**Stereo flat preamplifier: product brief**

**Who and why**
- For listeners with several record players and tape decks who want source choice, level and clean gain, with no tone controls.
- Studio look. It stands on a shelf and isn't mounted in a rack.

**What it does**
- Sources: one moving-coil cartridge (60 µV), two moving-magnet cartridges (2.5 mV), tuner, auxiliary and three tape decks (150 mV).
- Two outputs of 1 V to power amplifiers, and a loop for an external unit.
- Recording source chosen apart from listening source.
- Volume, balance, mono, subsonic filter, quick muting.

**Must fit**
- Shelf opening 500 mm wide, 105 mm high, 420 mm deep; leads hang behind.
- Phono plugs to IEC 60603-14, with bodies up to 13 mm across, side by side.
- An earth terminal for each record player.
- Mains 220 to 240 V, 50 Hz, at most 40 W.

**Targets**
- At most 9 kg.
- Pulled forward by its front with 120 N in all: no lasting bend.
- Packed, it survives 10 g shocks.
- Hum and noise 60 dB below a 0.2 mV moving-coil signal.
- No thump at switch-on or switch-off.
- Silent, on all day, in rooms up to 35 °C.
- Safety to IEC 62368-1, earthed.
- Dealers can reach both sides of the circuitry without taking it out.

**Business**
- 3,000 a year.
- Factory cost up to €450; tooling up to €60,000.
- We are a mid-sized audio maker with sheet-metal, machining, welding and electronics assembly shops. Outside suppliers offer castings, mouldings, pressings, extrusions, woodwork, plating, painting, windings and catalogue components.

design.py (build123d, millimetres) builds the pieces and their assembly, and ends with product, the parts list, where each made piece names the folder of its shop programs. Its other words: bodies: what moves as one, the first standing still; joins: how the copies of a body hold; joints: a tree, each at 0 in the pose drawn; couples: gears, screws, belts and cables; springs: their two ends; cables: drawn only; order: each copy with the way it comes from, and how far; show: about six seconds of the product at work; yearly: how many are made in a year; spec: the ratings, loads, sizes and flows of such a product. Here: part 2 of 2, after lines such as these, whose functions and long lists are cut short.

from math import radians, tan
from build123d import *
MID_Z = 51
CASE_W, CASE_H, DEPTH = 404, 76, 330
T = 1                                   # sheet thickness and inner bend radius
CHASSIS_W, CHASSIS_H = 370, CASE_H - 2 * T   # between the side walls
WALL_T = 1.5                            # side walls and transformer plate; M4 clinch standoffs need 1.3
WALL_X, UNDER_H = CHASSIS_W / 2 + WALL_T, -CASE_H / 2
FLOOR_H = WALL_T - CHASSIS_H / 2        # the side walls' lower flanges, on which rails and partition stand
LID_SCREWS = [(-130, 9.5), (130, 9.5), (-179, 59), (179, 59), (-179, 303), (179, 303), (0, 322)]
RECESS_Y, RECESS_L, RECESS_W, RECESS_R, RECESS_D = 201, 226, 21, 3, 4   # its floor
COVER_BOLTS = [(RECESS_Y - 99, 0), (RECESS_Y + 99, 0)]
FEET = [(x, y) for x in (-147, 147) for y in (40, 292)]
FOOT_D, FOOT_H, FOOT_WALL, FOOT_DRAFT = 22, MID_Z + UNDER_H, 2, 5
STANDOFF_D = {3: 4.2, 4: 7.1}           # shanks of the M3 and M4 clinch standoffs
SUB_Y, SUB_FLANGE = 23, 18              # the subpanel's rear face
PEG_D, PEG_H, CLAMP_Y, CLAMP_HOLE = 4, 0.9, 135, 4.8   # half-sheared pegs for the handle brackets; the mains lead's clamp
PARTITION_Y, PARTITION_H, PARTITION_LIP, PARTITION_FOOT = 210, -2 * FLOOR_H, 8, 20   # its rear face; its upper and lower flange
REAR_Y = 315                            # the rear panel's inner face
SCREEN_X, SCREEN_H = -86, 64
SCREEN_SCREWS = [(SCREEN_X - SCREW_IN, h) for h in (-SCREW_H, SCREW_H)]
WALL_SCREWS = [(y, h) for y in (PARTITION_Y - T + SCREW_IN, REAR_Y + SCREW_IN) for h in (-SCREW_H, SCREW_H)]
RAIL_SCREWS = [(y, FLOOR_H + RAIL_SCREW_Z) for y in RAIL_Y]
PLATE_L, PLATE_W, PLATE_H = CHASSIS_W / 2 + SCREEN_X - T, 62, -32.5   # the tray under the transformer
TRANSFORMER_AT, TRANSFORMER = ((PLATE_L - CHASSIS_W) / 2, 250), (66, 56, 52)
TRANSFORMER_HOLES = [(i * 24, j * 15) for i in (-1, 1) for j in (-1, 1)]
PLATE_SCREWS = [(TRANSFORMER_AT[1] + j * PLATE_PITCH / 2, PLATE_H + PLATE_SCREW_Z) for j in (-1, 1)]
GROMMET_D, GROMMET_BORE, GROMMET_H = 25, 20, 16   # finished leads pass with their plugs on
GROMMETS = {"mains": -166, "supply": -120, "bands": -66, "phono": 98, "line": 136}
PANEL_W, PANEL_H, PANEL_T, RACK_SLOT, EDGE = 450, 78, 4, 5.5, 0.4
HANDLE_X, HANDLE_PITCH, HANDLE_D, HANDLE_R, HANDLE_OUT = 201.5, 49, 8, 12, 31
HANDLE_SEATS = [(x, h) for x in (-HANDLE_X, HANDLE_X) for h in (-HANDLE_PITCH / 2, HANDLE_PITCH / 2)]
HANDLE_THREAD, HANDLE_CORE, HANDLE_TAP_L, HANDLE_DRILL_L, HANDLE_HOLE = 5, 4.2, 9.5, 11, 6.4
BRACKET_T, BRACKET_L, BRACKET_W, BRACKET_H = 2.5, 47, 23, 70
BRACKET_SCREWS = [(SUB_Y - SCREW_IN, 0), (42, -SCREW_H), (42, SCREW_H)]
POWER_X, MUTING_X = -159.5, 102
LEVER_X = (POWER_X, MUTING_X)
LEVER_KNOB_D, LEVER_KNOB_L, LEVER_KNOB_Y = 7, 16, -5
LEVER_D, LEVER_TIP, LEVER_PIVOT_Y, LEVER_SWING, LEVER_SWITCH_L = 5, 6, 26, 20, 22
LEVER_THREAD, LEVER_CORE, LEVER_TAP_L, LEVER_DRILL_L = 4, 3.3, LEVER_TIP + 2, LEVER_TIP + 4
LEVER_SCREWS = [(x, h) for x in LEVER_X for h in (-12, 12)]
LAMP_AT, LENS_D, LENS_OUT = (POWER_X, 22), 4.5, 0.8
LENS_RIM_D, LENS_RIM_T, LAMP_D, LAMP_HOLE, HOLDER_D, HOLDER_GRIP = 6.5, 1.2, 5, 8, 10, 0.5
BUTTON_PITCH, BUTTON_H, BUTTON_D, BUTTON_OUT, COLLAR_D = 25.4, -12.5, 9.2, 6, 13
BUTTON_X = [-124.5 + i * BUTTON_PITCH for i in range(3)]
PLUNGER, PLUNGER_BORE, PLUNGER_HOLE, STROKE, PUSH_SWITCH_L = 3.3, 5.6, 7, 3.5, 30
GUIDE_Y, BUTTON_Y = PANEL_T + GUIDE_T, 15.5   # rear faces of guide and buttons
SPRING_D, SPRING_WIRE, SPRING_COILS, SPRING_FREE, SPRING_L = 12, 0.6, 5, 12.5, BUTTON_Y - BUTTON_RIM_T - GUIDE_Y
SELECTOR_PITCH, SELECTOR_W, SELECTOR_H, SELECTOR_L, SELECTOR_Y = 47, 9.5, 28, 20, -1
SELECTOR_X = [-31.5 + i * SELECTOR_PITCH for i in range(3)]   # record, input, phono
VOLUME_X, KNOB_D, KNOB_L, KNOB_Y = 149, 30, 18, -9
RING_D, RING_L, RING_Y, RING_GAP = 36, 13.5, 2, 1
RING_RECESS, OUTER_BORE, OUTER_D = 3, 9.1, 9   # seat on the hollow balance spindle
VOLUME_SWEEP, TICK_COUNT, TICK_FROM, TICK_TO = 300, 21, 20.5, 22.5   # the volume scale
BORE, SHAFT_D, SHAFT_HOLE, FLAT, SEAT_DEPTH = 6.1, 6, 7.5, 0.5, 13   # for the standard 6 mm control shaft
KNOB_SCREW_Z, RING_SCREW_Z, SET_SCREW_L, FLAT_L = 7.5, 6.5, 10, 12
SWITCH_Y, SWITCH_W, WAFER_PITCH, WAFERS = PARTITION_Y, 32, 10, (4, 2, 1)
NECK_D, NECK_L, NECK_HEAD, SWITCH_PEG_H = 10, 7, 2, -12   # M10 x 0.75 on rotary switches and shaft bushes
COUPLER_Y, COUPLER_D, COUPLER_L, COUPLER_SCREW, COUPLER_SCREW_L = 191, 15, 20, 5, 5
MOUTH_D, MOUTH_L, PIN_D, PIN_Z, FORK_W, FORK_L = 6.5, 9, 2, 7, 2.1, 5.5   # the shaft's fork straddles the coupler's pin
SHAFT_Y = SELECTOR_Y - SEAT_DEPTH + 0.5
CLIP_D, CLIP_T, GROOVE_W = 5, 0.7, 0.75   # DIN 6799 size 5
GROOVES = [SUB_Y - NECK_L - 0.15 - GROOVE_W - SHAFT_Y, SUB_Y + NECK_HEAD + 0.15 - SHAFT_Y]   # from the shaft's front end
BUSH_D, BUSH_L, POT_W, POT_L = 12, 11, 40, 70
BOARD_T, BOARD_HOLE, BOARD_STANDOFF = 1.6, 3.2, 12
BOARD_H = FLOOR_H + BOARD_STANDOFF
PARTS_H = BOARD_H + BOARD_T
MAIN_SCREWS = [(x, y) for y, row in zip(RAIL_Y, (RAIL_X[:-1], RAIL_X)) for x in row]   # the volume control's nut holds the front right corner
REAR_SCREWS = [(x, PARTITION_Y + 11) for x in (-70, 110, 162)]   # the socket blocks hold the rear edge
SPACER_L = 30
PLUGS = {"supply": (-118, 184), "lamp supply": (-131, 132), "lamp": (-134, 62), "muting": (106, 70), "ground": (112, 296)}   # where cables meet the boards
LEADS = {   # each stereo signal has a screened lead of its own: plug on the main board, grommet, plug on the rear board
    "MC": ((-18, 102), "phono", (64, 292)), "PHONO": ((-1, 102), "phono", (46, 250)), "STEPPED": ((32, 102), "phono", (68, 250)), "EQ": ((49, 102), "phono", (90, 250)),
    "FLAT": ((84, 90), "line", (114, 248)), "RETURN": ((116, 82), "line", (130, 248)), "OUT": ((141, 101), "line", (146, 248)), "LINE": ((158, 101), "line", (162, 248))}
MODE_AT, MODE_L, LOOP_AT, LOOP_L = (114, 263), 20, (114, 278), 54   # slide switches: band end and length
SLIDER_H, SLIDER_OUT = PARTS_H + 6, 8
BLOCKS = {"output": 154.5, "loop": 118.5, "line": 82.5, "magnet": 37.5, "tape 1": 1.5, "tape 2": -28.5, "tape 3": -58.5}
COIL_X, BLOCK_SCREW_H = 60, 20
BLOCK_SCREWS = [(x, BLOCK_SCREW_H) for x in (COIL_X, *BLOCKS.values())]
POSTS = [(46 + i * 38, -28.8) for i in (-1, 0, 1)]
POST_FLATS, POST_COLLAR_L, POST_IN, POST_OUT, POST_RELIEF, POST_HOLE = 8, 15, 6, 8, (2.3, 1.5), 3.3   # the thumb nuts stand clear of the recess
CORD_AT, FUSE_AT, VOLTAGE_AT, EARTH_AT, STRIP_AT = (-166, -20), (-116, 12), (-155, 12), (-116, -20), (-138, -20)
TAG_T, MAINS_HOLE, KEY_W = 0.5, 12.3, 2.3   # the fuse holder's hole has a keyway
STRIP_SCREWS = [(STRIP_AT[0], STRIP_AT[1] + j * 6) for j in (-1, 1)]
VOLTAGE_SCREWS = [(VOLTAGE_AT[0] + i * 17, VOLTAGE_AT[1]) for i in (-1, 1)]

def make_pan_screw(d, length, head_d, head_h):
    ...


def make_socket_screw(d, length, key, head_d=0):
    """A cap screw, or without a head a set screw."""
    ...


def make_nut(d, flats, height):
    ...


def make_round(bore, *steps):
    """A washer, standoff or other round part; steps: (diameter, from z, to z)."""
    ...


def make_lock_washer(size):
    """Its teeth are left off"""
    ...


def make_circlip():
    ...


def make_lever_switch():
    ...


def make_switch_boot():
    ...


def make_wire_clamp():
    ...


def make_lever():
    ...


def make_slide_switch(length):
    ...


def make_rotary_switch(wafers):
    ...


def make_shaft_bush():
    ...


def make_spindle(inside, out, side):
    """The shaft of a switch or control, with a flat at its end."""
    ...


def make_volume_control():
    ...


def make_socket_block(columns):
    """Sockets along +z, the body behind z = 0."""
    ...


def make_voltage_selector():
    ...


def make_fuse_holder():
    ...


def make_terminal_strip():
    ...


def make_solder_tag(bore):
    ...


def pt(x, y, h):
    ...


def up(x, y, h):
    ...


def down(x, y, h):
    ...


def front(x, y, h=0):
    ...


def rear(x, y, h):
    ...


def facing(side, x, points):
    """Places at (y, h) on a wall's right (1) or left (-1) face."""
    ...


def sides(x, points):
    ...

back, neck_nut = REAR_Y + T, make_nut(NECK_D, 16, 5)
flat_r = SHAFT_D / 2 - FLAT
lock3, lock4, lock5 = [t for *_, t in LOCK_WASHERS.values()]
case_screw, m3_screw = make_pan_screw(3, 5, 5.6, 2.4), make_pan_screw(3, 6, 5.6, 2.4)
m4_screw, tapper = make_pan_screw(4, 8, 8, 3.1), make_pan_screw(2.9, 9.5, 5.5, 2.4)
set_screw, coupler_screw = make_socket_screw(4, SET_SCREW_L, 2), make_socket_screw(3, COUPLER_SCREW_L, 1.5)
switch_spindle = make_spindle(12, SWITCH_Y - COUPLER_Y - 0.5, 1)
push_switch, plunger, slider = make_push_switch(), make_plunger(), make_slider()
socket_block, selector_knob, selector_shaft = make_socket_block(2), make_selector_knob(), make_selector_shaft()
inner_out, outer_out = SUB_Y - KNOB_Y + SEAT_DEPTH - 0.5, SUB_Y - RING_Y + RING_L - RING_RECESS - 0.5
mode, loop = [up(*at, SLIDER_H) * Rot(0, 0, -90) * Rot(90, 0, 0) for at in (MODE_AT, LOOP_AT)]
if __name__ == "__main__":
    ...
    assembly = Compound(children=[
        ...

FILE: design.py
        front(LAMP_AT[0], SUB_Y + 3, LAMP_AT[1]) * make_round(0, (LAMP_D, 0, 16)),  # Lamp-1
        *[front(x, SUB_Y) * make_lever_switch() for x in LEVER_X],  # Lever switch
        *[front(x, LEVER_PIVOT_Y) * make_lever() for x in LEVER_X],  # Switch lever

        front(POWER_X, SUB_Y) * make_switch_boot(),  # Switch boot-1
        *[place * make_wire_clamp() for place in facing(1, -CHASSIS_W / 2, [(CLAMP_Y, 0)])],  # Wire clamp
        *[front(x, SUB_Y + 1, BUTTON_H) * push_switch for x in BUTTON_X[:2]],  # Remote actuator
        *[front(x, SUB_Y + 1, BUTTON_H) * plunger for x in BUTTON_X[:2]],  # Actuator plunger
        front(BUTTON_X[2], SUB_Y + 1, BUTTON_H) * push_switch,  # Subsonic switch-1
        front(BUTTON_X[2], SUB_Y + 1, BUTTON_H) * plunger,  # Subsonic plunger-1
        mode * make_slide_switch(MODE_L),  # Mode switch-1
        mode * slider,  # Mode slider-1
        loop * make_slide_switch(LOOP_L),  # Loop switch-1
        loop * slider,  # Loop slider-1
        front(SELECTOR_X[0], SWITCH_Y) * make_rotary_switch(WAFERS[0]),  # Record switch-1
        front(SELECTOR_X[1], SWITCH_Y) * make_rotary_switch(WAFERS[1]),  # Input switch-1
        front(SELECTOR_X[2], SWITCH_Y) * make_rotary_switch(WAFERS[2]),  # Phono switch-1
        front(SELECTOR_X[0], SWITCH_Y) * switch_spindle,  # Record spindle-1
        front(SELECTOR_X[1], SWITCH_Y) * switch_spindle,  # Input spindle-1
        front(SELECTOR_X[2], SWITCH_Y) * switch_spindle,  # Phono spindle-1
        *[front(x, SWITCH_Y - T) * neck_nut for x in SELECTOR_X],  # Switch nut
        *[front(x, SUB_Y) * make_shaft_bush() for x in SELECTOR_X],  # Shaft bush
        *[front(x, SUB_Y - T) * neck_nut for x in SELECTOR_X],  # Bush nut
        front(VOLUME_X, SUB_Y) * make_volume_control(),  # Volume control-1
        front(VOLUME_X, SUB_Y) * make_spindle(50, inner_out, -1),  # Volume spindle-1
        front(VOLUME_X, SUB_Y) * make_round(BORE, (OUTER_D, -26, outer_out)),  # Balance spindle-1
        *[rear(x, REAR_Y, 0) * socket_block for x in BLOCKS.values()],  # Socket block
        rear(COIL_X, REAR_Y, 0) * make_socket_block(1),  # Socket pair-1
        rear(VOLTAGE_AT[0], REAR_Y, VOLTAGE_AT[1]) * make_voltage_selector(),  # Voltage selector-1
        rear(STRIP_AT[0], REAR_Y, STRIP_AT[1]) * make_terminal_strip(),  # Terminal strip-1
        rear(FUSE_AT[0], back, FUSE_AT[1]) * make_fuse_holder(),  # Fuse holder-1
        front(FUSE_AT[0], REAR_Y, FUSE_AT[1]) * make_nut(12, 18, 6),  # Fuse holder nut-1
        rear(CORD_AT[0], back, CORD_AT[1]) * make_round(6, (12, -8, 5.5), (17, 0, 3.5), (16.8, 5.5, 22)),  # Cord gland-1
        front(CORD_AT[0], REAR_Y, CORD_AT[1]) * make_nut(12, 18, 6),  # Gland nut-1
        *[front(x, PARTITION_Y, GROMMET_H) * make_round(GROMMET_BORE, (GROMMET_D, 0, T), (29, -2, 0), (29, T, T + 2)) for x in GROMMETS.values()],  # Grommet
        front(EARTH_AT[0], back, EARTH_AT[1]) * make_round(0, (4, 0, 12)),  # Earth stud-1
        front(EARTH_AT[0], REAR_Y - lock4, EARTH_AT[1]) * Rot(0, 0, 90) * make_solder_tag(4.3),  # Earth tag-1
        front(EARTH_AT[0], REAR_Y, EARTH_AT[1]) * make_lock_washer(4),  # Earth washer-1
        front(EARTH_AT[0], REAR_Y - lock4 - TAG_T, EARTH_AT[1]) * make_nut(4, 7, 3.2),  # Earth nut-1

        front(POSTS[2][0], REAR_Y - lock3, POSTS[2][1]) * make_solder_tag(3.2),  # Ground tag-1
        *[front(x, REAR_Y, h) * make_lock_washer(3) for x, h in POSTS],  # Post washer
        *[front(x, REAR_Y - lock3 - tag, h) * make_nut(3, 5.5, 2.4) for (x, h), tag in zip(POSTS, (0, 0, TAG_T))],  # Post nut
        *[rear(x, back + POST_COLLAR_L, h) * make_round(3, (6, 0, 3.9), (12, 3.9, 6.9)) for x, h in POSTS],  # Terminal nut
        front(VOLUME_X, SUB_Y - T) * make_round(13, (24, 0, 2.5)),  # Volume washer-1
        front(VOLUME_X, SUB_Y - T - 2.5) * make_nut(BUSH_D, 18, 6),  # Volume nut-1
        *[front(x, SHAFT_Y + z + (GROOVE_W + CLIP_T) / 2) * make_circlip() for x in SELECTOR_X for z in GROOVES],  # Circlip
        *[up(x, COUPLER_Y + COUPLER_SCREW, flat_r + COUPLER_SCREW_L) * coupler_screw for x in SELECTOR_X],  # Coupler screw
        *[up(x, COUPLER_Y - PIN_Z, -7) * make_round(0, (PIN_D, 0, 14)) for x in SELECTOR_X],  # Coupler pin
        *[down(x, SELECTOR_Y - KNOB_SCREW_Z, -flat_r - SET_SCREW_L) * set_screw for x in SELECTOR_X],  # Knob screw
        down(VOLUME_X, KNOB_Y - KNOB_SCREW_Z, -flat_r - SET_SCREW_L) * set_screw,  # Knob screw
        down(VOLUME_X, RING_Y - RING_SCREW_Z, -OUTER_D / 2 - SET_SCREW_L) * make_socket_screw(3, SET_SCREW_L, 1.5),  # Ring screw-1
        *[rear(x, PANEL_T + BRACKET_T, h) * make_lock_washer(5) for x, h in HANDLE_SEATS],  # Handle washer
        *[rear(x, PANEL_T + BRACKET_T + lock5, h) * make_socket_screw(HANDLE_THREAD, 16, 4, 8.5) for x, h in HANDLE_SEATS],  # Handle screw
        *[place * make_round(4, (STANDOFF_D[4], 0, 12)) for place in sides(CHASSIS_W / 2, COVER_BOLTS)],  # Cover standoff
        *[place * make_round(4.3, (9, 0, 0.8)) for place in sides(CASE_W / 2 - RECESS_D, COVER_BOLTS)],  # Cover washer
        *[place * make_socket_screw(4, 8, 3, 7) for place in sides(CASE_W / 2 - RECESS_D + 0.8, COVER_BOLTS)],  # Cover bolt

        *[up(x, y, FLOOR_H) * make_round(3, (STANDOFF_D[3], 0, BOARD_STANDOFF)) for x, y in MAIN_SCREWS + REAR_SCREWS],  # Board standoff
        *[up(x, y, PARTS_H) * m3_screw for x, y in MAIN_SCREWS + REAR_SCREWS],  # Board screw
        *[front(x, SUB_Y - T, h) * m3_screw for x, h in LEVER_SCREWS],  # Switch screw
        *[rear(x, back, h) * m3_screw for x, h in VOLTAGE_SCREWS],  # Selector screw
        *[down(*TRANSFORMER_AT, PLATE_H) * Pos(*at) * make_lock_washer(4) for at in TRANSFORMER_HOLES],  # Transformer washer
        *[down(*TRANSFORMER_AT, PLATE_H - lock4) * Pos(*at) * m4_screw for at in TRANSFORMER_HOLES],  # Transformer screw
        up(*LID_SCREWS[-1], CASE_H / 2) * make_lock_washer(3),  # Lid washer-1
        *[up(x, y, CASE_H / 2) * case_screw for x, y in LID_SCREWS[:-1]],  # Lid screw
        up(*LID_SCREWS[-1], CASE_H / 2 + lock3) * case_screw,  # Lid screw
        *[down(x, y, UNDER_H) * case_screw for x, y in LID_SCREWS],  # Bottom screw
        *[down(x, y, UNDER_H - FOOT_WALL) * m3_screw for x, y in FEET],  # Foot screw
        *[place * make_pan_screw(3, 8, 5.6, 2.4) for place in sides(WALL_X + BRACKET_T, BRACKET_SCREWS)],  # Bracket screw
        *[place * case_screw for place in sides(WALL_X, WALL_SCREWS)],  # Wall screw
        *[place * case_screw for place in facing(1, WALL_X, RAIL_SCREWS) + facing(-1, -WALL_X, RAIL_SCREWS)],  # Rail screw
        *[place * case_screw for place in facing(1, SCREEN_X, PLATE_SCREWS) + facing(-1, -WALL_X, PLATE_SCREWS)],  # Plate screw
        *[place * case_screw for x, h in SCREEN_SCREWS for place in (front(x, PARTITION_Y - T, h), rear(x, back, h))],  # Short wall screw
        *[rear(x, back, h) * tapper for x, h in BLOCK_SCREWS + STRIP_SCREWS],  # Rear screw
    ])


# ---- The product

X, Y, Z = [1, 0, 0], [0, 1, 0], [0, 0, 1]
LEFT, FRONT, BELOW = [-1, 0, 0], [0, -1, 0], [0, 0, -1]
STEEL, GALVANISED, ALLOY = "steel DC01", "galvanised steel DX51D", "aluminium 6061-T6"
PAINT, DARK = "#77777a paint", "#38383a aluminium"

MADE = {
    "Front panel": ("aluminium 6063-T6", "#808083 aluminium"), "Handle": ("mild steel S235", "#55555a steel"),
    "Handle sleeve": (ALLOY, DARK), "Handle bracket": (STEEL, "#2c2c2e paint"),
    "Lid": (STEEL, PAINT), "Bottom": (GALVANISED, "zinc steel"), "Side cover": (STEEL, PAINT), "Rear panel": (STEEL, "#2c2c2e paint"),
    "Side wall": (GALVANISED, "zinc steel"), "Subpanel": (GALVANISED, "zinc steel"), "Partition": (GALVANISED, "zinc steel"),
    "Short wall": (GALVANISED, "zinc steel"), "Shield": (STEEL, "tin"), "Foot": ("ABS", "black plastic"),
    "Volume knob": (ALLOY, DARK), "Balance ring": (ALLOY, DARK), "Selector knob": ("aluminium 6063-T6", DARK), "Lever knob": (ALLOY, DARK),
    "Selector shaft": ("free-cutting steel 11SMnPb30", "zinc steel"), "Coupler": ("brass C360", "brass"),
    "Light mask": ("felt", "black felt"), "Button": ("ABS", "#38383a plastic"), "Button guide": ("ABS", "black plastic"),
    "Button spring": ("stainless steel 304", "stainless steel"), "Lens": ("acrylic", "#b85a14 plastic"), "Lamp holder": ("silicone", "black rubber"),
    "Main board": ("FR4", "green plastic"), "Rear board": ("FR4", "green plastic"),
    "Ground post": ("brass C360", "nickel"), "Shorting link": ("brass C260", "nickel"),
    "Board rail": (GALVANISED, "zinc steel"), "Transformer plate": (GALVANISED, "zinc steel"),
}
STANDARD = {
    "ISO4762 M5x16": ["Handle screw"], "ISO4762 M4x8": ["Cover bolt"], "ISO7089 M4": ["Cover washer"],
    "STANDOFF M4x12": ["Cover standoff"], "STANDOFF M3x12": ["Board standoff"], "STUD M4x12": ["Earth stud"],
    "ISO7045 M3x6": ["Board screw", "Switch screw", "Selector screw", "Foot screw", "Shield screw", "Spacer screw"], "ISO7045 M3x8": ["Bracket screw"], "ISO7045 M4x8": ["Transformer screw"],
    "ISO7045 M3x5": ["Lid screw", "Bottom screw", "Wall screw", "Short wall screw", "Rail screw", "Plate screw"], "TAPPING 2.9x9.5": ["Rear screw"],
    "ISO4026 M4x10": ["Knob screw"], "ISO4026 M3x10": ["Ring screw"], "ISO4026 M3x5": ["Coupler screw"],   # these and the lever knobs get thread-locking varnish
    "ISO2338 2x14": ["Coupler pin"], "DIN6799 5": ["Circlip"], "DIN466 M3": ["Terminal nut"], "ISO4032 M3": ["Post nut"], "ISO4032 M4": ["Earth nut"], "GLAND M12": ["Cord gland"],
    "ISO7089 M12": ["Volume washer"], "ISO4035 M12x1.5": ["Gland nut"], "ISO4035 M12x1": ["Fuse holder nut", "Volume nut"],
    "ISO4035 M10x0.75": ["Switch nut", "Bush nut"],
}
UNITS = {   # what is sold: {piece: (material, finish, grams)}
    "potted mains transformer 220/240 V 30 VA, 32-0-32 V and 7 V, with thermal fuse": {"Transformer": ("steel", "black paint", 1150)},
    "pilot lamp 7.5 V 75 mA with leads": {"Lamp": ("glass", "clear", 1)},
    "lever switch, 2-pole changeover, 250 V 3 A": {"Lever switch": ("PBT", "black plastic", 18), "Switch lever": ("steel", "blackened steel", 6)},
    "latching push actuator for a flexible band, 4 N preload, 7 N to latch": {"Remote actuator": ("acetal", "white plastic", 7), "Actuator plunger": ("acetal", "white plastic", 1)},
    "latching push switch, 2-pole changeover, 4 N preload, 7 N to latch": {"Subsonic switch": ("PBT", "white plastic", 7), "Subsonic plunger": ("acetal", "white plastic", 1)},
    "band-driven slide switch, 2-pole": {"Mode switch": ("PBT", "zinc steel", 4), "Mode slider": ("acetal", "white plastic", 1)},
    "band-driven slide switch, 8-pole": {"Loop switch": ("PBT", "zinc steel", 10), "Loop slider": ("acetal", "white plastic", 1)},
    "rotary switch, 8-pole, 7 detents": {"Record switch": ("bakelite", "brown plastic", 45), "Record spindle": ("steel", "zinc steel", 6)},
    "rotary switch, 2-pole, 6 detents": {"Input switch": ("bakelite", "brown plastic", 30), "Input spindle": ("steel", "zinc steel", 6)},
    "rotary switch, 2-pole, 3 detents": {"Phono switch": ("bakelite", "brown plastic", 22), "Phono spindle": ("steel", "zinc steel", 6)},
    "concentric volume and balance potentiometer, 2 x 50k log, 2 x 5k, 2 x 2k MN taper": {
        "Volume control": ("zinc", "black plastic", 190), "Volume spindle": ("brass", "brass", 22), "Balance spindle": ("brass", "brass", 15)},
    "phono socket block, 4-way": {"Socket block": ("PBT", "nickel", 16)}, "phono socket block, 2-way, separate shells": {"Socket pair": ("PBT", "nickel", 8)},   # nickel barrels in a black body
    "voltage selector 220/240 V": {"Voltage selector": ("bakelite", "black plastic", 12)},
    "mains terminal block, 3-way, 250 V": {"Terminal strip": ("PA6", "white plastic", 6)},
    "keyed panel fuse holder with fuse 5 x 20, T 200 mA 250 V": {"Fuse holder": ("bakelite", "black plastic", 9)},
    "rubber grommet for a 25 mm hole": {"Grommet": ("rubber", "black rubber", 2)},
    "insulating boot for a 16 x 32 mains switch": {"Switch boot": ("silicone", "black rubber", 3)},
    "push-mount wire clamp for a 6.5 mm lead": {"Wire clamp": ("PA6", "white plastic", 1)},
    "panel bush M10 x 0.75 for a 6 mm shaft": {"Shaft bush": ("brass", "brass", 5)},
    "heat sink for TO-126, 18 K/W, with solder pins, clip and insulating pad": {"Heat sink": ("aluminium", "black aluminium", 9)},
    "signal relay 24 V, 2-pole changeover": {"Muting relay": ("PBT", "black plastic", 5)},   # at rest it connects the outputs to ground
    "hexagonal spacer M3 x 30": {"Shield spacer": ("brass", "nickel", 5)},
    "toothed lock washer DIN 6798 A 3.2": {"Post washer": ("steel", "zinc steel", 0.06)},
    "toothed lock washer DIN 6798 A 3.2, black": {"Lid washer": ("steel", "blackened steel", 0.06)},   # bites through the paint and earths the lid
    "toothed lock washer DIN 6798 A 4.3": {"Earth washer": ("steel", "zinc steel", 0.1)},
    "toothed lock washer DIN 6798 A 4.3, black": {"Transformer washer": ("steel", "blackened steel", 0.1)},
    "toothed lock washer DIN 6798 A 5.3, black": {"Handle washer": ("steel", "blackened steel", 0.3)},
    "ring terminal M4": {"Earth tag": ("brass", "tin", 0.3)}, "solder tag M3": {"Ground tag": ("brass", "tin", 0.2)},
}


def thread(d, pitch, male, start, end):
    return {"male": male, "d": d, "pitch": pitch, "from": start, "to": end}


THREADS = {
    "Transformer": [thread(4, 0.7, False, [x, y, 0], [x, y, 8]) for x, y in TRANSFORMER_HOLES],
    "Lever switch": [thread(3, 0.5, False, [0, h, 0], [0, h, -7]) for _, h in LEVER_SCREWS[:2]],
    "Switch lever": [thread(LEVER_THREAD, 0.7, True, *[[0, 0, LEVER_PIVOT_Y - LEVER_KNOB_Y + z] for z in (0, LEVER_TIP)])],
    "Voltage selector": [thread(3, 0.5, False, *[[x - VOLTAGE_AT[0], 0, z] for z in (0, -6)]) for x, _ in VOLTAGE_SCREWS],
    "Volume control": [thread(BUSH_D, 1, True, [0, 0, 0], [0, 0, BUSH_L])],
    "Fuse holder": [thread(12, 1, True, [0, 0, -T], [0, 0, -10])],
    "Shield spacer": [thread(3, 0.5, False, [0, 0, 0], [0, 0, SPACER_L])],
    **{name: [thread(NECK_D, 0.75, True, [0, 0, 0], [0, 0, NECK_L])] for name in ("Record switch", "Input switch", "Phono switch", "Shaft bush")},
}
pieces = {name: {"folder": name.lower().replace(" ", "_"), "material": material, "finish": finish} for name, (material, finish) in MADE.items()}
pieces |= {name: {"bought": size} for size, names in STANDARD.items() for name in names}
pieces |= {name: {"bought": sold, "material": material, "finish": finish, "grams": grams}
           for sold, parts in UNITS.items() for name, (material, finish, grams) in parts.items()}
for name, threads in THREADS.items():
    pieces[name]["threads"] = threads
for name in ("Lid screw", "Bracket screw", "Cover bolt", "Cover washer", "Handle screw", "Rear screw"):
    pieces[name]["finish"] = "blackened steel"


def copies(name, last, first=1):
    return [f"{name}-{i}" for i in range(first, last + 1)]


def put(names, way, travel=40):
    return {"put": [names] if isinstance(names, str) else names, "from": way, "travel": travel}


def group(name, first, *steps):
    return {"group": name, "steps": [{"put": [first]}, *steps]}


def each_side(name, count, travel=30):
    """Odd copies go in from the right, even ones from the left."""
    return [put(copies(name, count)[i::2], way, travel) for i, way in enumerate((X, LEFT))]


def wire(d, finish, *points):
    """A cable through points (x, y, h); a fourth value is its direction there."""
    places = [Vector(*pt(*point[:3])) for point in points]
    ways = [Vector(*point[3]) if point[3:] else (places[min(i + 1, len(places) - 1)] - places[max(i - 1, 0)]).normalized() for i, point in enumerate(points)]
    return {"d": d, "finish": finish, "through": [["frame", list(place), list(way)] for place, way in zip(places, ways)]}


def through(grommet, dx=0, dh=0):
    """From the front through a grommet of the partition."""
    return [(GROMMETS[grommet] + dx, PARTITION_Y + y, GROMMET_H + dh, Y) for y in (-4, 3)]


def plug(x, y, way=Z):
    """Up out of a plug on a board, or down into it."""
    return [(x, y, PARTS_H + rise, way) for rise in (0, 10)[::way[2]]]


def lead(index, start, grommet, end):
    """A twin screened lead, over the shafts and through the partition. The four in a grommet lie two by two."""
    passage = through(grommet, (-2, 2)[index // 2 % 2], (2, -2)[index % 2])
    over = ((start[0] + passage[0][0]) / 2, start[1] + 45, passage[0][2] + 4)
    return wire(3, "grey plastic", *plug(*start), over, *passage, *plug(*end, BELOW))


def band(index, at, dx):
    """From a button's actuator to its slide switch. It pushes and pulls in a sheath that is clipped to both; drawn as one cable"""
    x, side = BUTTON_X[index], GROMMETS["bands"] + dx
    cable = wire(3, "black plastic", (x, SUB_Y + 1 + PUSH_SWITCH_L, BUTTON_H, Y), ((x + side) / 2, 125, GROMMET_H - 2), *through("bands", dx),
                 (side + 50, at[1] + 2, GROMMET_H + 2, X), (at[0] - SLIDER_OUT - 30, at[1], SLIDER_H, X), (at[0] - SLIDER_OUT, at[1], SLIDER_H, X))
    cable["through"][0][0], cable["through"][-1][0] = ("mode", "loop")[index], ("mode slider", "loop slider")[index]
    return cable


def mains_run(dx=0, dh=0):
    """Out of the power switch's boot, through the clamp on the left wall and the partition, and past the transformer."""
    return [(POWER_X + dx, LUG_Y + 11, dh, Y), (7 - CHASSIS_W / 2 + dx, CLAMP_Y, dh, Y), *through("mains", dx - 6, dh), (9 - CHASSIS_W / 2 + dx, 245, T_TOP + dh, Y)]


def core(finish, dx, lug_h, *end):
    """A core of the mains lead. The feed is on the switch's lower lugs and the load on the middle ones, so the spare lugs are never live."""
    return wire(2, finish, (POWER_X + 4 * dx, LUG_Y, lug_h, Y), *mains_run(dx, -1 if lug_h else 1), *end)


LUG_Y, STRIP_Y, VOLTAGE_Y = SUB_Y + LEVER_SWITCH_L + 5, REAR_Y - 17, REAR_Y - 19
TX, TY = TRANSFORMER_AT
T_FRONT, T_REAR, T_TOP = TY - TRANSFORMER[1] / 2, TY + TRANSFORMER[1] / 2, PLATE_H + WALL_T + TRANSFORMER[2]
(CX, CH), (FX, FH), (VX, VH), (SX, SH), (EX, EH) = CORD_AT, FUSE_AT, VOLTAGE_AT, STRIP_AT, EARTH_AT
CORD_END = [(CX, REAR_Y - 12, CH), (CX + 3, REAR_Y - 20, CH)]
BROWN, BLUE = "brown plastic", "blue plastic"

cables = [
    wire(6, "black rubber", (*CORD_END[0], Y), (CX, REAR_Y + 26, CH, Y), (CX + 6, REAR_Y + 60, 3 - MID_Z), (CX + 70, REAR_Y + 85, 3 - MID_Z)),   # three-core mains cord; its plug is left off
    wire(2, BROWN, *CORD_END, (SX - 10, STRIP_Y - 7, SH + 8), (SX - 4, STRIP_Y, SH + 8)),
    wire(2, BLUE, *CORD_END, (SX - 10, STRIP_Y - 7, SH - 8), (SX - 4, STRIP_Y, SH - 8)),
    wire(2, "green plastic", *CORD_END, (SX, STRIP_Y - 12, SH + 4), (EX, REAR_Y - 14, EH + 9.5), (EX, REAR_Y - 1, EH + 9.5)),   # protective earth, green and yellow
    wire(2, BROWN, (SX + 4, STRIP_Y, SH + 8), (SX + 8, STRIP_Y - 12, SH + 14), (FX, REAR_Y - 31, FH - 6), (FX, REAR_Y - 25, FH)),
    wire(6.4, "black plastic", *mains_run()),   # the sheath round the next four
    core(BROWN, -1, -8, (-168, 270, T_TOP + 6), (-140, 283, T_TOP + 8), (FX - 6, REAR_Y - 24, FH + 14), (FX, REAR_Y - 19, FH + 5)),
    core(BLUE, 1, -8, (-175, 282, 4), (SX - 10, STRIP_Y - 12, SH - 10), (SX + 4, STRIP_Y, SH - 8)),
    core(BROWN, -1, 0, (VX - 18, VOLTAGE_Y - 14, VH + 4), (VX, VOLTAGE_Y, VH - 6)),
    core(BLUE, 1, 0, (-173, 284, 8), (SX - 12, STRIP_Y - 9, SH + 4), (SX - 4, STRIP_Y, SH)),
    *[wire(2, colour, end, (end[0], T_REAR + 9, end[2] + 8), (TX + dx, T_REAR + 6, T_TOP + 5), (TX + dx, TY + 12, T_TOP + 8), (TX + dx, TY, T_TOP, BELOW))   # primary leads, long enough to join before the transformer goes in
      for colour, dx, end in (("red plastic", -10, (VX - 6, VOLTAGE_Y, VH + 5)), ("orange plastic", -5, (VX + 6, VOLTAGE_Y, VH + 5)), (BLUE, 0, (SX + 4, STRIP_Y, SH)))],
    *[wire(1.6, colour, *plug(PLUGS["supply"][0] + dx, PLUGS["supply"][1]), *through("supply", dx, -2), (GROMMETS["supply"] + dx, T_FRONT, GROMMET_H - 2))
      for dx, colour in ((-4, "red plastic"), (0, "white plastic"), (4, "red plastic"))],   # 32-0-32 V
    wire(3, "yellow plastic", *plug(*PLUGS["lamp supply"]), (-126, 165, GROMMET_H), *through("supply", 0, 1), (GROMMETS["supply"], T_FRONT, GROMMET_H + 1)),   # 7 V, twin
    *[wire(1.2, "yellow plastic", (LAMP_AT[0] + dx, SUB_Y + 3, LAMP_AT[1], Y), (LAMP_AT[0] + 14 + dx, 48, LAMP_AT[1]), *plug(PLUGS["lamp"][0] + dx, PLUGS["lamp"][1], BELOW))
      for dx in (-1.25, 1.25)],
    wire(4, "grey plastic", (MUTING_X + 4, LUG_Y, 8, Y), *plug(*PLUGS["muting"], BELOW)),   # six cores, one to each lug
    *[lead(i, *way) for i, way in enumerate(LEADS.values())],
    wire(1.6, "black plastic", (*PLUGS["ground"], BOARD_H, BELOW), (PLUGS["ground"][0] - 12, REAR_Y - 20, POSTS[2][1] - 3), (POSTS[2][0] + 9.5, REAR_Y - 0.9, POSTS[2][1], Y)),   # soldered from below
    band(0, MODE_AT, 2), band(1, LOOP_AT, -2),
]

SELECTORS = {"record": ("Record", [-90, 90]), "input": ("Input", [-90, 60]), "phono": ("Phono", [-30, 30])}   # 30 degrees a detent
BUTTONS = {"mode": ("Remote actuator-1", "Actuator plunger-1"), "loop": ("Remote actuator-2", "Actuator plunger-2"),
           "subsonic": ("Subsonic switch-1", "Subsonic plunger-1")}
bodies, joints = {"frame": ["Bottom-1"]}, []


def moving(name, kind, at, axis, span, unit, *carried):
    """A control: the moving part of a bought unit, which also keeps its setting, and what it carries."""
    bodies[name] = [unit[1], *carried]
    joints.append({"name": name, "type": kind, "on": "frame", "moves": name, "at": pt(*at), "axis": axis, "range": span, "holds_by": list(unit)})


for i, name in enumerate(("power", "muting"), 1):
    moving(name, "hinge", (LEVER_X[i - 1], LEVER_PIVOT_Y, 0), X, [0, LEVER_SWING], (f"Lever switch-{i}", f"Switch lever-{i}"),
           f"Lever knob-{i}", f"Light mask-{i}")
for i, (name, unit) in enumerate(BUTTONS.items(), 1):
    moving(name, "slide", (BUTTON_X[i - 1], SUB_Y, BUTTON_H), Y, [0, STROKE], unit, f"Button-{i}")
for name, at in (("Mode", MODE_AT), ("Loop", LOOP_AT)):
    moving(f"{name.lower()} slider", "slide", (*at, SLIDER_H), X, [0, STROKE], (f"{name} switch-1", f"{name} slider-1"))
for i, (name, (unit, span)) in enumerate(SELECTORS.items(), 1):
    moving(name, "hinge", (SELECTOR_X[i - 1], SWITCH_Y, 0), Y, span, (f"{unit} switch-1", f"{unit} spindle-1"), f"Selector knob-{i}", f"Knob screw-{i}",
           f"Selector shaft-{i}", f"Coupler-{i}", f"Coupler screw-{i}", f"Coupler pin-{i}", *copies("Circlip", 2 * i, 2 * i - 1))
for name, knob, screw in (("Volume", "Volume knob-1", "Knob screw-4"), ("Balance", "Balance ring-1", "Ring screw-1")):
    moving(name.lower(), "hinge", (VOLUME_X, SUB_Y, 0), Y, [-VOLUME_SWEEP / 2, VOLUME_SWEEP / 2], ("Volume control-1", f"{name} spindle-1"), knob, screw)

STANDOFFS = {"Board rail-1": (3, 1), "Board rail-2": (7, 4), "Partition-1": (10, 8)}   # the last and the first copy in each
ON_MAIN = [["Volume control-1", "Volume spindle-1", "Balance spindle-1"], *map(list, BUTTONS.values()), ["Muting relay-1"], ["Heat sink-1"], ["Heat sink-2"]]
ON_REAR = [*[[f"{unit} switch-1", f"{unit} spindle-1"] for unit, _ in SELECTORS.values()], ["Mode switch-1", "Mode slider-1"],
           ["Loop switch-1", "Loop slider-1"], *[[block] for block in copies("Socket block", len(BLOCKS))], ["Socket pair-1"]]

product = {
    "name": "Stereo flat preamplifier",
    "yearly": 3000,
    "pieces": pieces,
    "bodies": bodies,
    "joints": joints,
    "joins": [
        *[[name, sheet, "press"] for sheet, span in STANDOFFS.items() for name in copies("Board standoff", *span)],
        *[[name, f"Side wall-{1 + i % 2}", "press"] for i, name in enumerate(copies("Cover standoff", 4))],
        ["Earth stud-1", "Rear panel-1", "press"], ["Switch boot-1", "Lever switch-1", "press"], ["Wire clamp-1", "Side wall-2", "snap"],
        *[[f"Coupler pin-{i}", f"Coupler-{i}", "press"] for i in (1, 2, 3)],
        *[[unit[0], "Main board-1", "solder"] for unit in ON_MAIN],
        *[[unit[0], "Rear board-1", "solder"] for unit in ON_REAR],
        *[[f"Button-{i}", unit[1], "press"] for i, unit in enumerate(BUTTONS.values(), 1)],   # only located by this fit, and kept on by its spring
        *[[name, "Front panel-1", "glue"] for name in ("Button guide-1", "Lens-1")],
        *[[f"Light mask-{i}", f"Switch lever-{i}", "press"] for i in (1, 2)],
        ["Lamp holder-1", "Subpanel-1", "press"], ["Lamp-1", "Lamp holder-1", "press"],
        *[[name, "Socket block-2", "press"] for name in copies("Shorting link", 2)],   # plugged into sprung contacts
    ],
    "couples": [{"follows": f"{name} slider", "drive": name, "ratio": 1, "cable": True} for name in ("mode", "loop")],
    "springs": [{"copy": f"Button spring-{i}", "from": ["frame", pt(x, GUIDE_Y, BUTTON_H)], "to": [name, pt(x, GUIDE_Y + SPRING_L, BUTTON_H)]}
                for i, (name, x) in enumerate(zip(BUTTONS, BUTTON_X), 1)],
    "cables": cables,
    "order": [   # the mains is wired in the empty bay before the transformer goes in, and the offset is nulled before the lid; they are no steps here
        {"put": ["Partition-1"]}, put(copies("Board standoff", *STANDOFFS["Partition-1"]), BELOW), put(copies("Grommet", len(GROMMETS)), FRONT),

        put("Short wall-1", Y), put(copies("Short wall screw", 4)[::2], FRONT), put("Transformer plate-1", Z, 80), put(copies("Plate screw", 2), X),
        group("rear board", "Rear board-1", *[put(unit, Z) for unit in ON_REAR]), put("@rear board", Y, 110),
        put(copies("Switch nut", 3), FRONT), put(copies("Board screw", *STANDOFFS["Partition-1"]), Z),
        group("rear panel", "Rear panel-1", put(["Earth stud-1", "Cord gland-1", "Fuse holder-1", *copies("Ground post", 3)], Y),
              put(["Gland nut-1", "Fuse holder nut-1", "Earth washer-1", *copies("Post washer", 3)], FRONT),
              put(["Earth tag-1", "Ground tag-1"], FRONT), put(["Earth nut-1", *copies("Post nut", 3)], FRONT), put(["Voltage selector-1", "Terminal strip-1"], FRONT),
              put([*copies("Selector screw", 2), *copies("Rear screw", 10, 9), *copies("Terminal nut", 3)], Y)),
        put("@rear panel", Y, 60), put([*copies("Rear screw", 8), *copies("Short wall screw", 4)[1::2]], Y),
        group("wall 1", "Side wall-1", put(copies("Cover standoff", 4)[::2], LEFT)), put("@wall 1", X), each_side("Wall screw", 8)[0],
        *[step for i in (1, 2) for step in (group(f"rail {i}", f"Board rail-{i}", put(copies("Board standoff", *STANDOFFS[f"Board rail-{i}"]), BELOW)), put(f"@rail {i}", LEFT))],
        put(copies("Rail screw", 2), X),
        group("wall 2", "Side wall-2", put([*copies("Cover standoff", 4)[1::2], "Wire clamp-1"], X)), put("@wall 2", LEFT),
        each_side("Wall screw", 8)[1], put([*copies("Rail screw", 4, 3), *copies("Plate screw", 4, 3)], LEFT),
        group("main board", "Main board-1", *[put(unit, Z) for unit in ON_MAIN], put(copies("Shield spacer", 2), Z), put(copies("Spacer screw", 2), BELOW),
              put("Shield-1", Z), put(copies("Shield screw", 2), Z)),
        {"put": ["@main board"], "path": [[0, 0, 2], [0, -18, 0], [0, 0, 90]]},
        group("subpanel", "Subpanel-1", *[put([f"Lever switch-{i}", f"Switch lever-{i}"], Y, 50) for i in (1, 2)], put(copies("Switch screw", 4), FRONT),
              put("Switch boot-1", Y), put(copies("Shaft bush", 3), Y), put(copies("Bush nut", 3), FRONT), put("Lamp holder-1", FRONT), put("Lamp-1", Y)),
        put("@subpanel", FRONT, 80), *each_side("Handle bracket", 2), *each_side("Bracket screw", 6),
        put("Volume washer-1", FRONT, 60), put("Volume nut-1", FRONT, 60), put(copies("Board screw", len(MAIN_SCREWS)), Z),
        put("Transformer-1", Z, 80), put(copies("Transformer washer", 4), BELOW), put(copies("Transformer screw", 4), BELOW),
        *[step for i in (1, 2, 3) for step in (group(f"coupler {i}", f"Coupler-{i}", put(f"Coupler pin-{i}", Z)), put(f"@coupler {i}", FRONT))],
        put(copies("Coupler screw", 3), Z),
        put(copies("Selector shaft", 3), FRONT, 220),
        {"put": copies("Circlip", 6)[::2], "path": [[0, 0, 12], [0, -40, 0]]}, {"put": copies("Circlip", 6)[1::2], "path": [[0, 0, 20], [0, 12, 0], [0, 0, 40]]},
        put(copies("Button", 3), FRONT), put(copies("Button spring", 3), FRONT), put(copies("Light mask", 2), FRONT),
        group("front panel", "Front panel-1", put(["Button guide-1", "Lens-1"], Y)), put("@front panel", FRONT),
        put(copies("Handle sleeve", 4), FRONT), put(copies("Handle", 2), FRONT), put(copies("Handle washer", 4), Y, 20), put(copies("Handle screw", 4), Y, 20),
        put(["Balance ring-1", *copies("Selector knob", 3), *copies("Lever knob", 2)], FRONT), put("Volume knob-1", FRONT), put([*copies("Knob screw", 4), "Ring screw-1"], BELOW, 20),
        *each_side("Side cover", 2), *each_side("Cover washer", 4), *each_side("Cover bolt", 4),
        group("bottom", "Bottom-1", put(copies("Foot", 4), BELOW), put(copies("Foot screw", 4), BELOW)), put("@bottom", BELOW), put(copies("Bottom screw", len(LID_SCREWS)), BELOW),
        put("Lid-1", Z), put("Lid washer-1", Z), put(copies("Lid screw", len(LID_SCREWS)), Z), put(copies("Shorting link", 2), Y),
    ],
    "show": [
        {"move": {"power": LEVER_SWING, "volume": -VOLUME_SWEEP / 2}, "seconds": 0.8},
        {"move": {"power": 0}, "seconds": 0.4}, {"light": True, "seconds": 0.5},
        {"move": {"input": 60, "record": -90, "phono": -30}, "seconds": 1},
        {"move": {"mode": STROKE, "loop": STROKE, "subsonic": STROKE}, "seconds": 0.5},
        {"move": {"volume": 60}, "seconds": 1.5}, {"move": {"balance": -40}, "seconds": 0.7},
        {"move": {"muting": LEVER_SWING}, "seconds": 0.5},
    ],
    "spec": {"size": [450, 369, 92], "grams": 7000, "volts": 230, "watts": 30,
             "loads": [{"on": f"Handle-{i}", "newtons": 70, "way": FRONT, "at": pt(x, -HANDLE_OUT, 0)} for i, x in ((1, -HANDLE_X), (2, HANDLE_X))]},
}
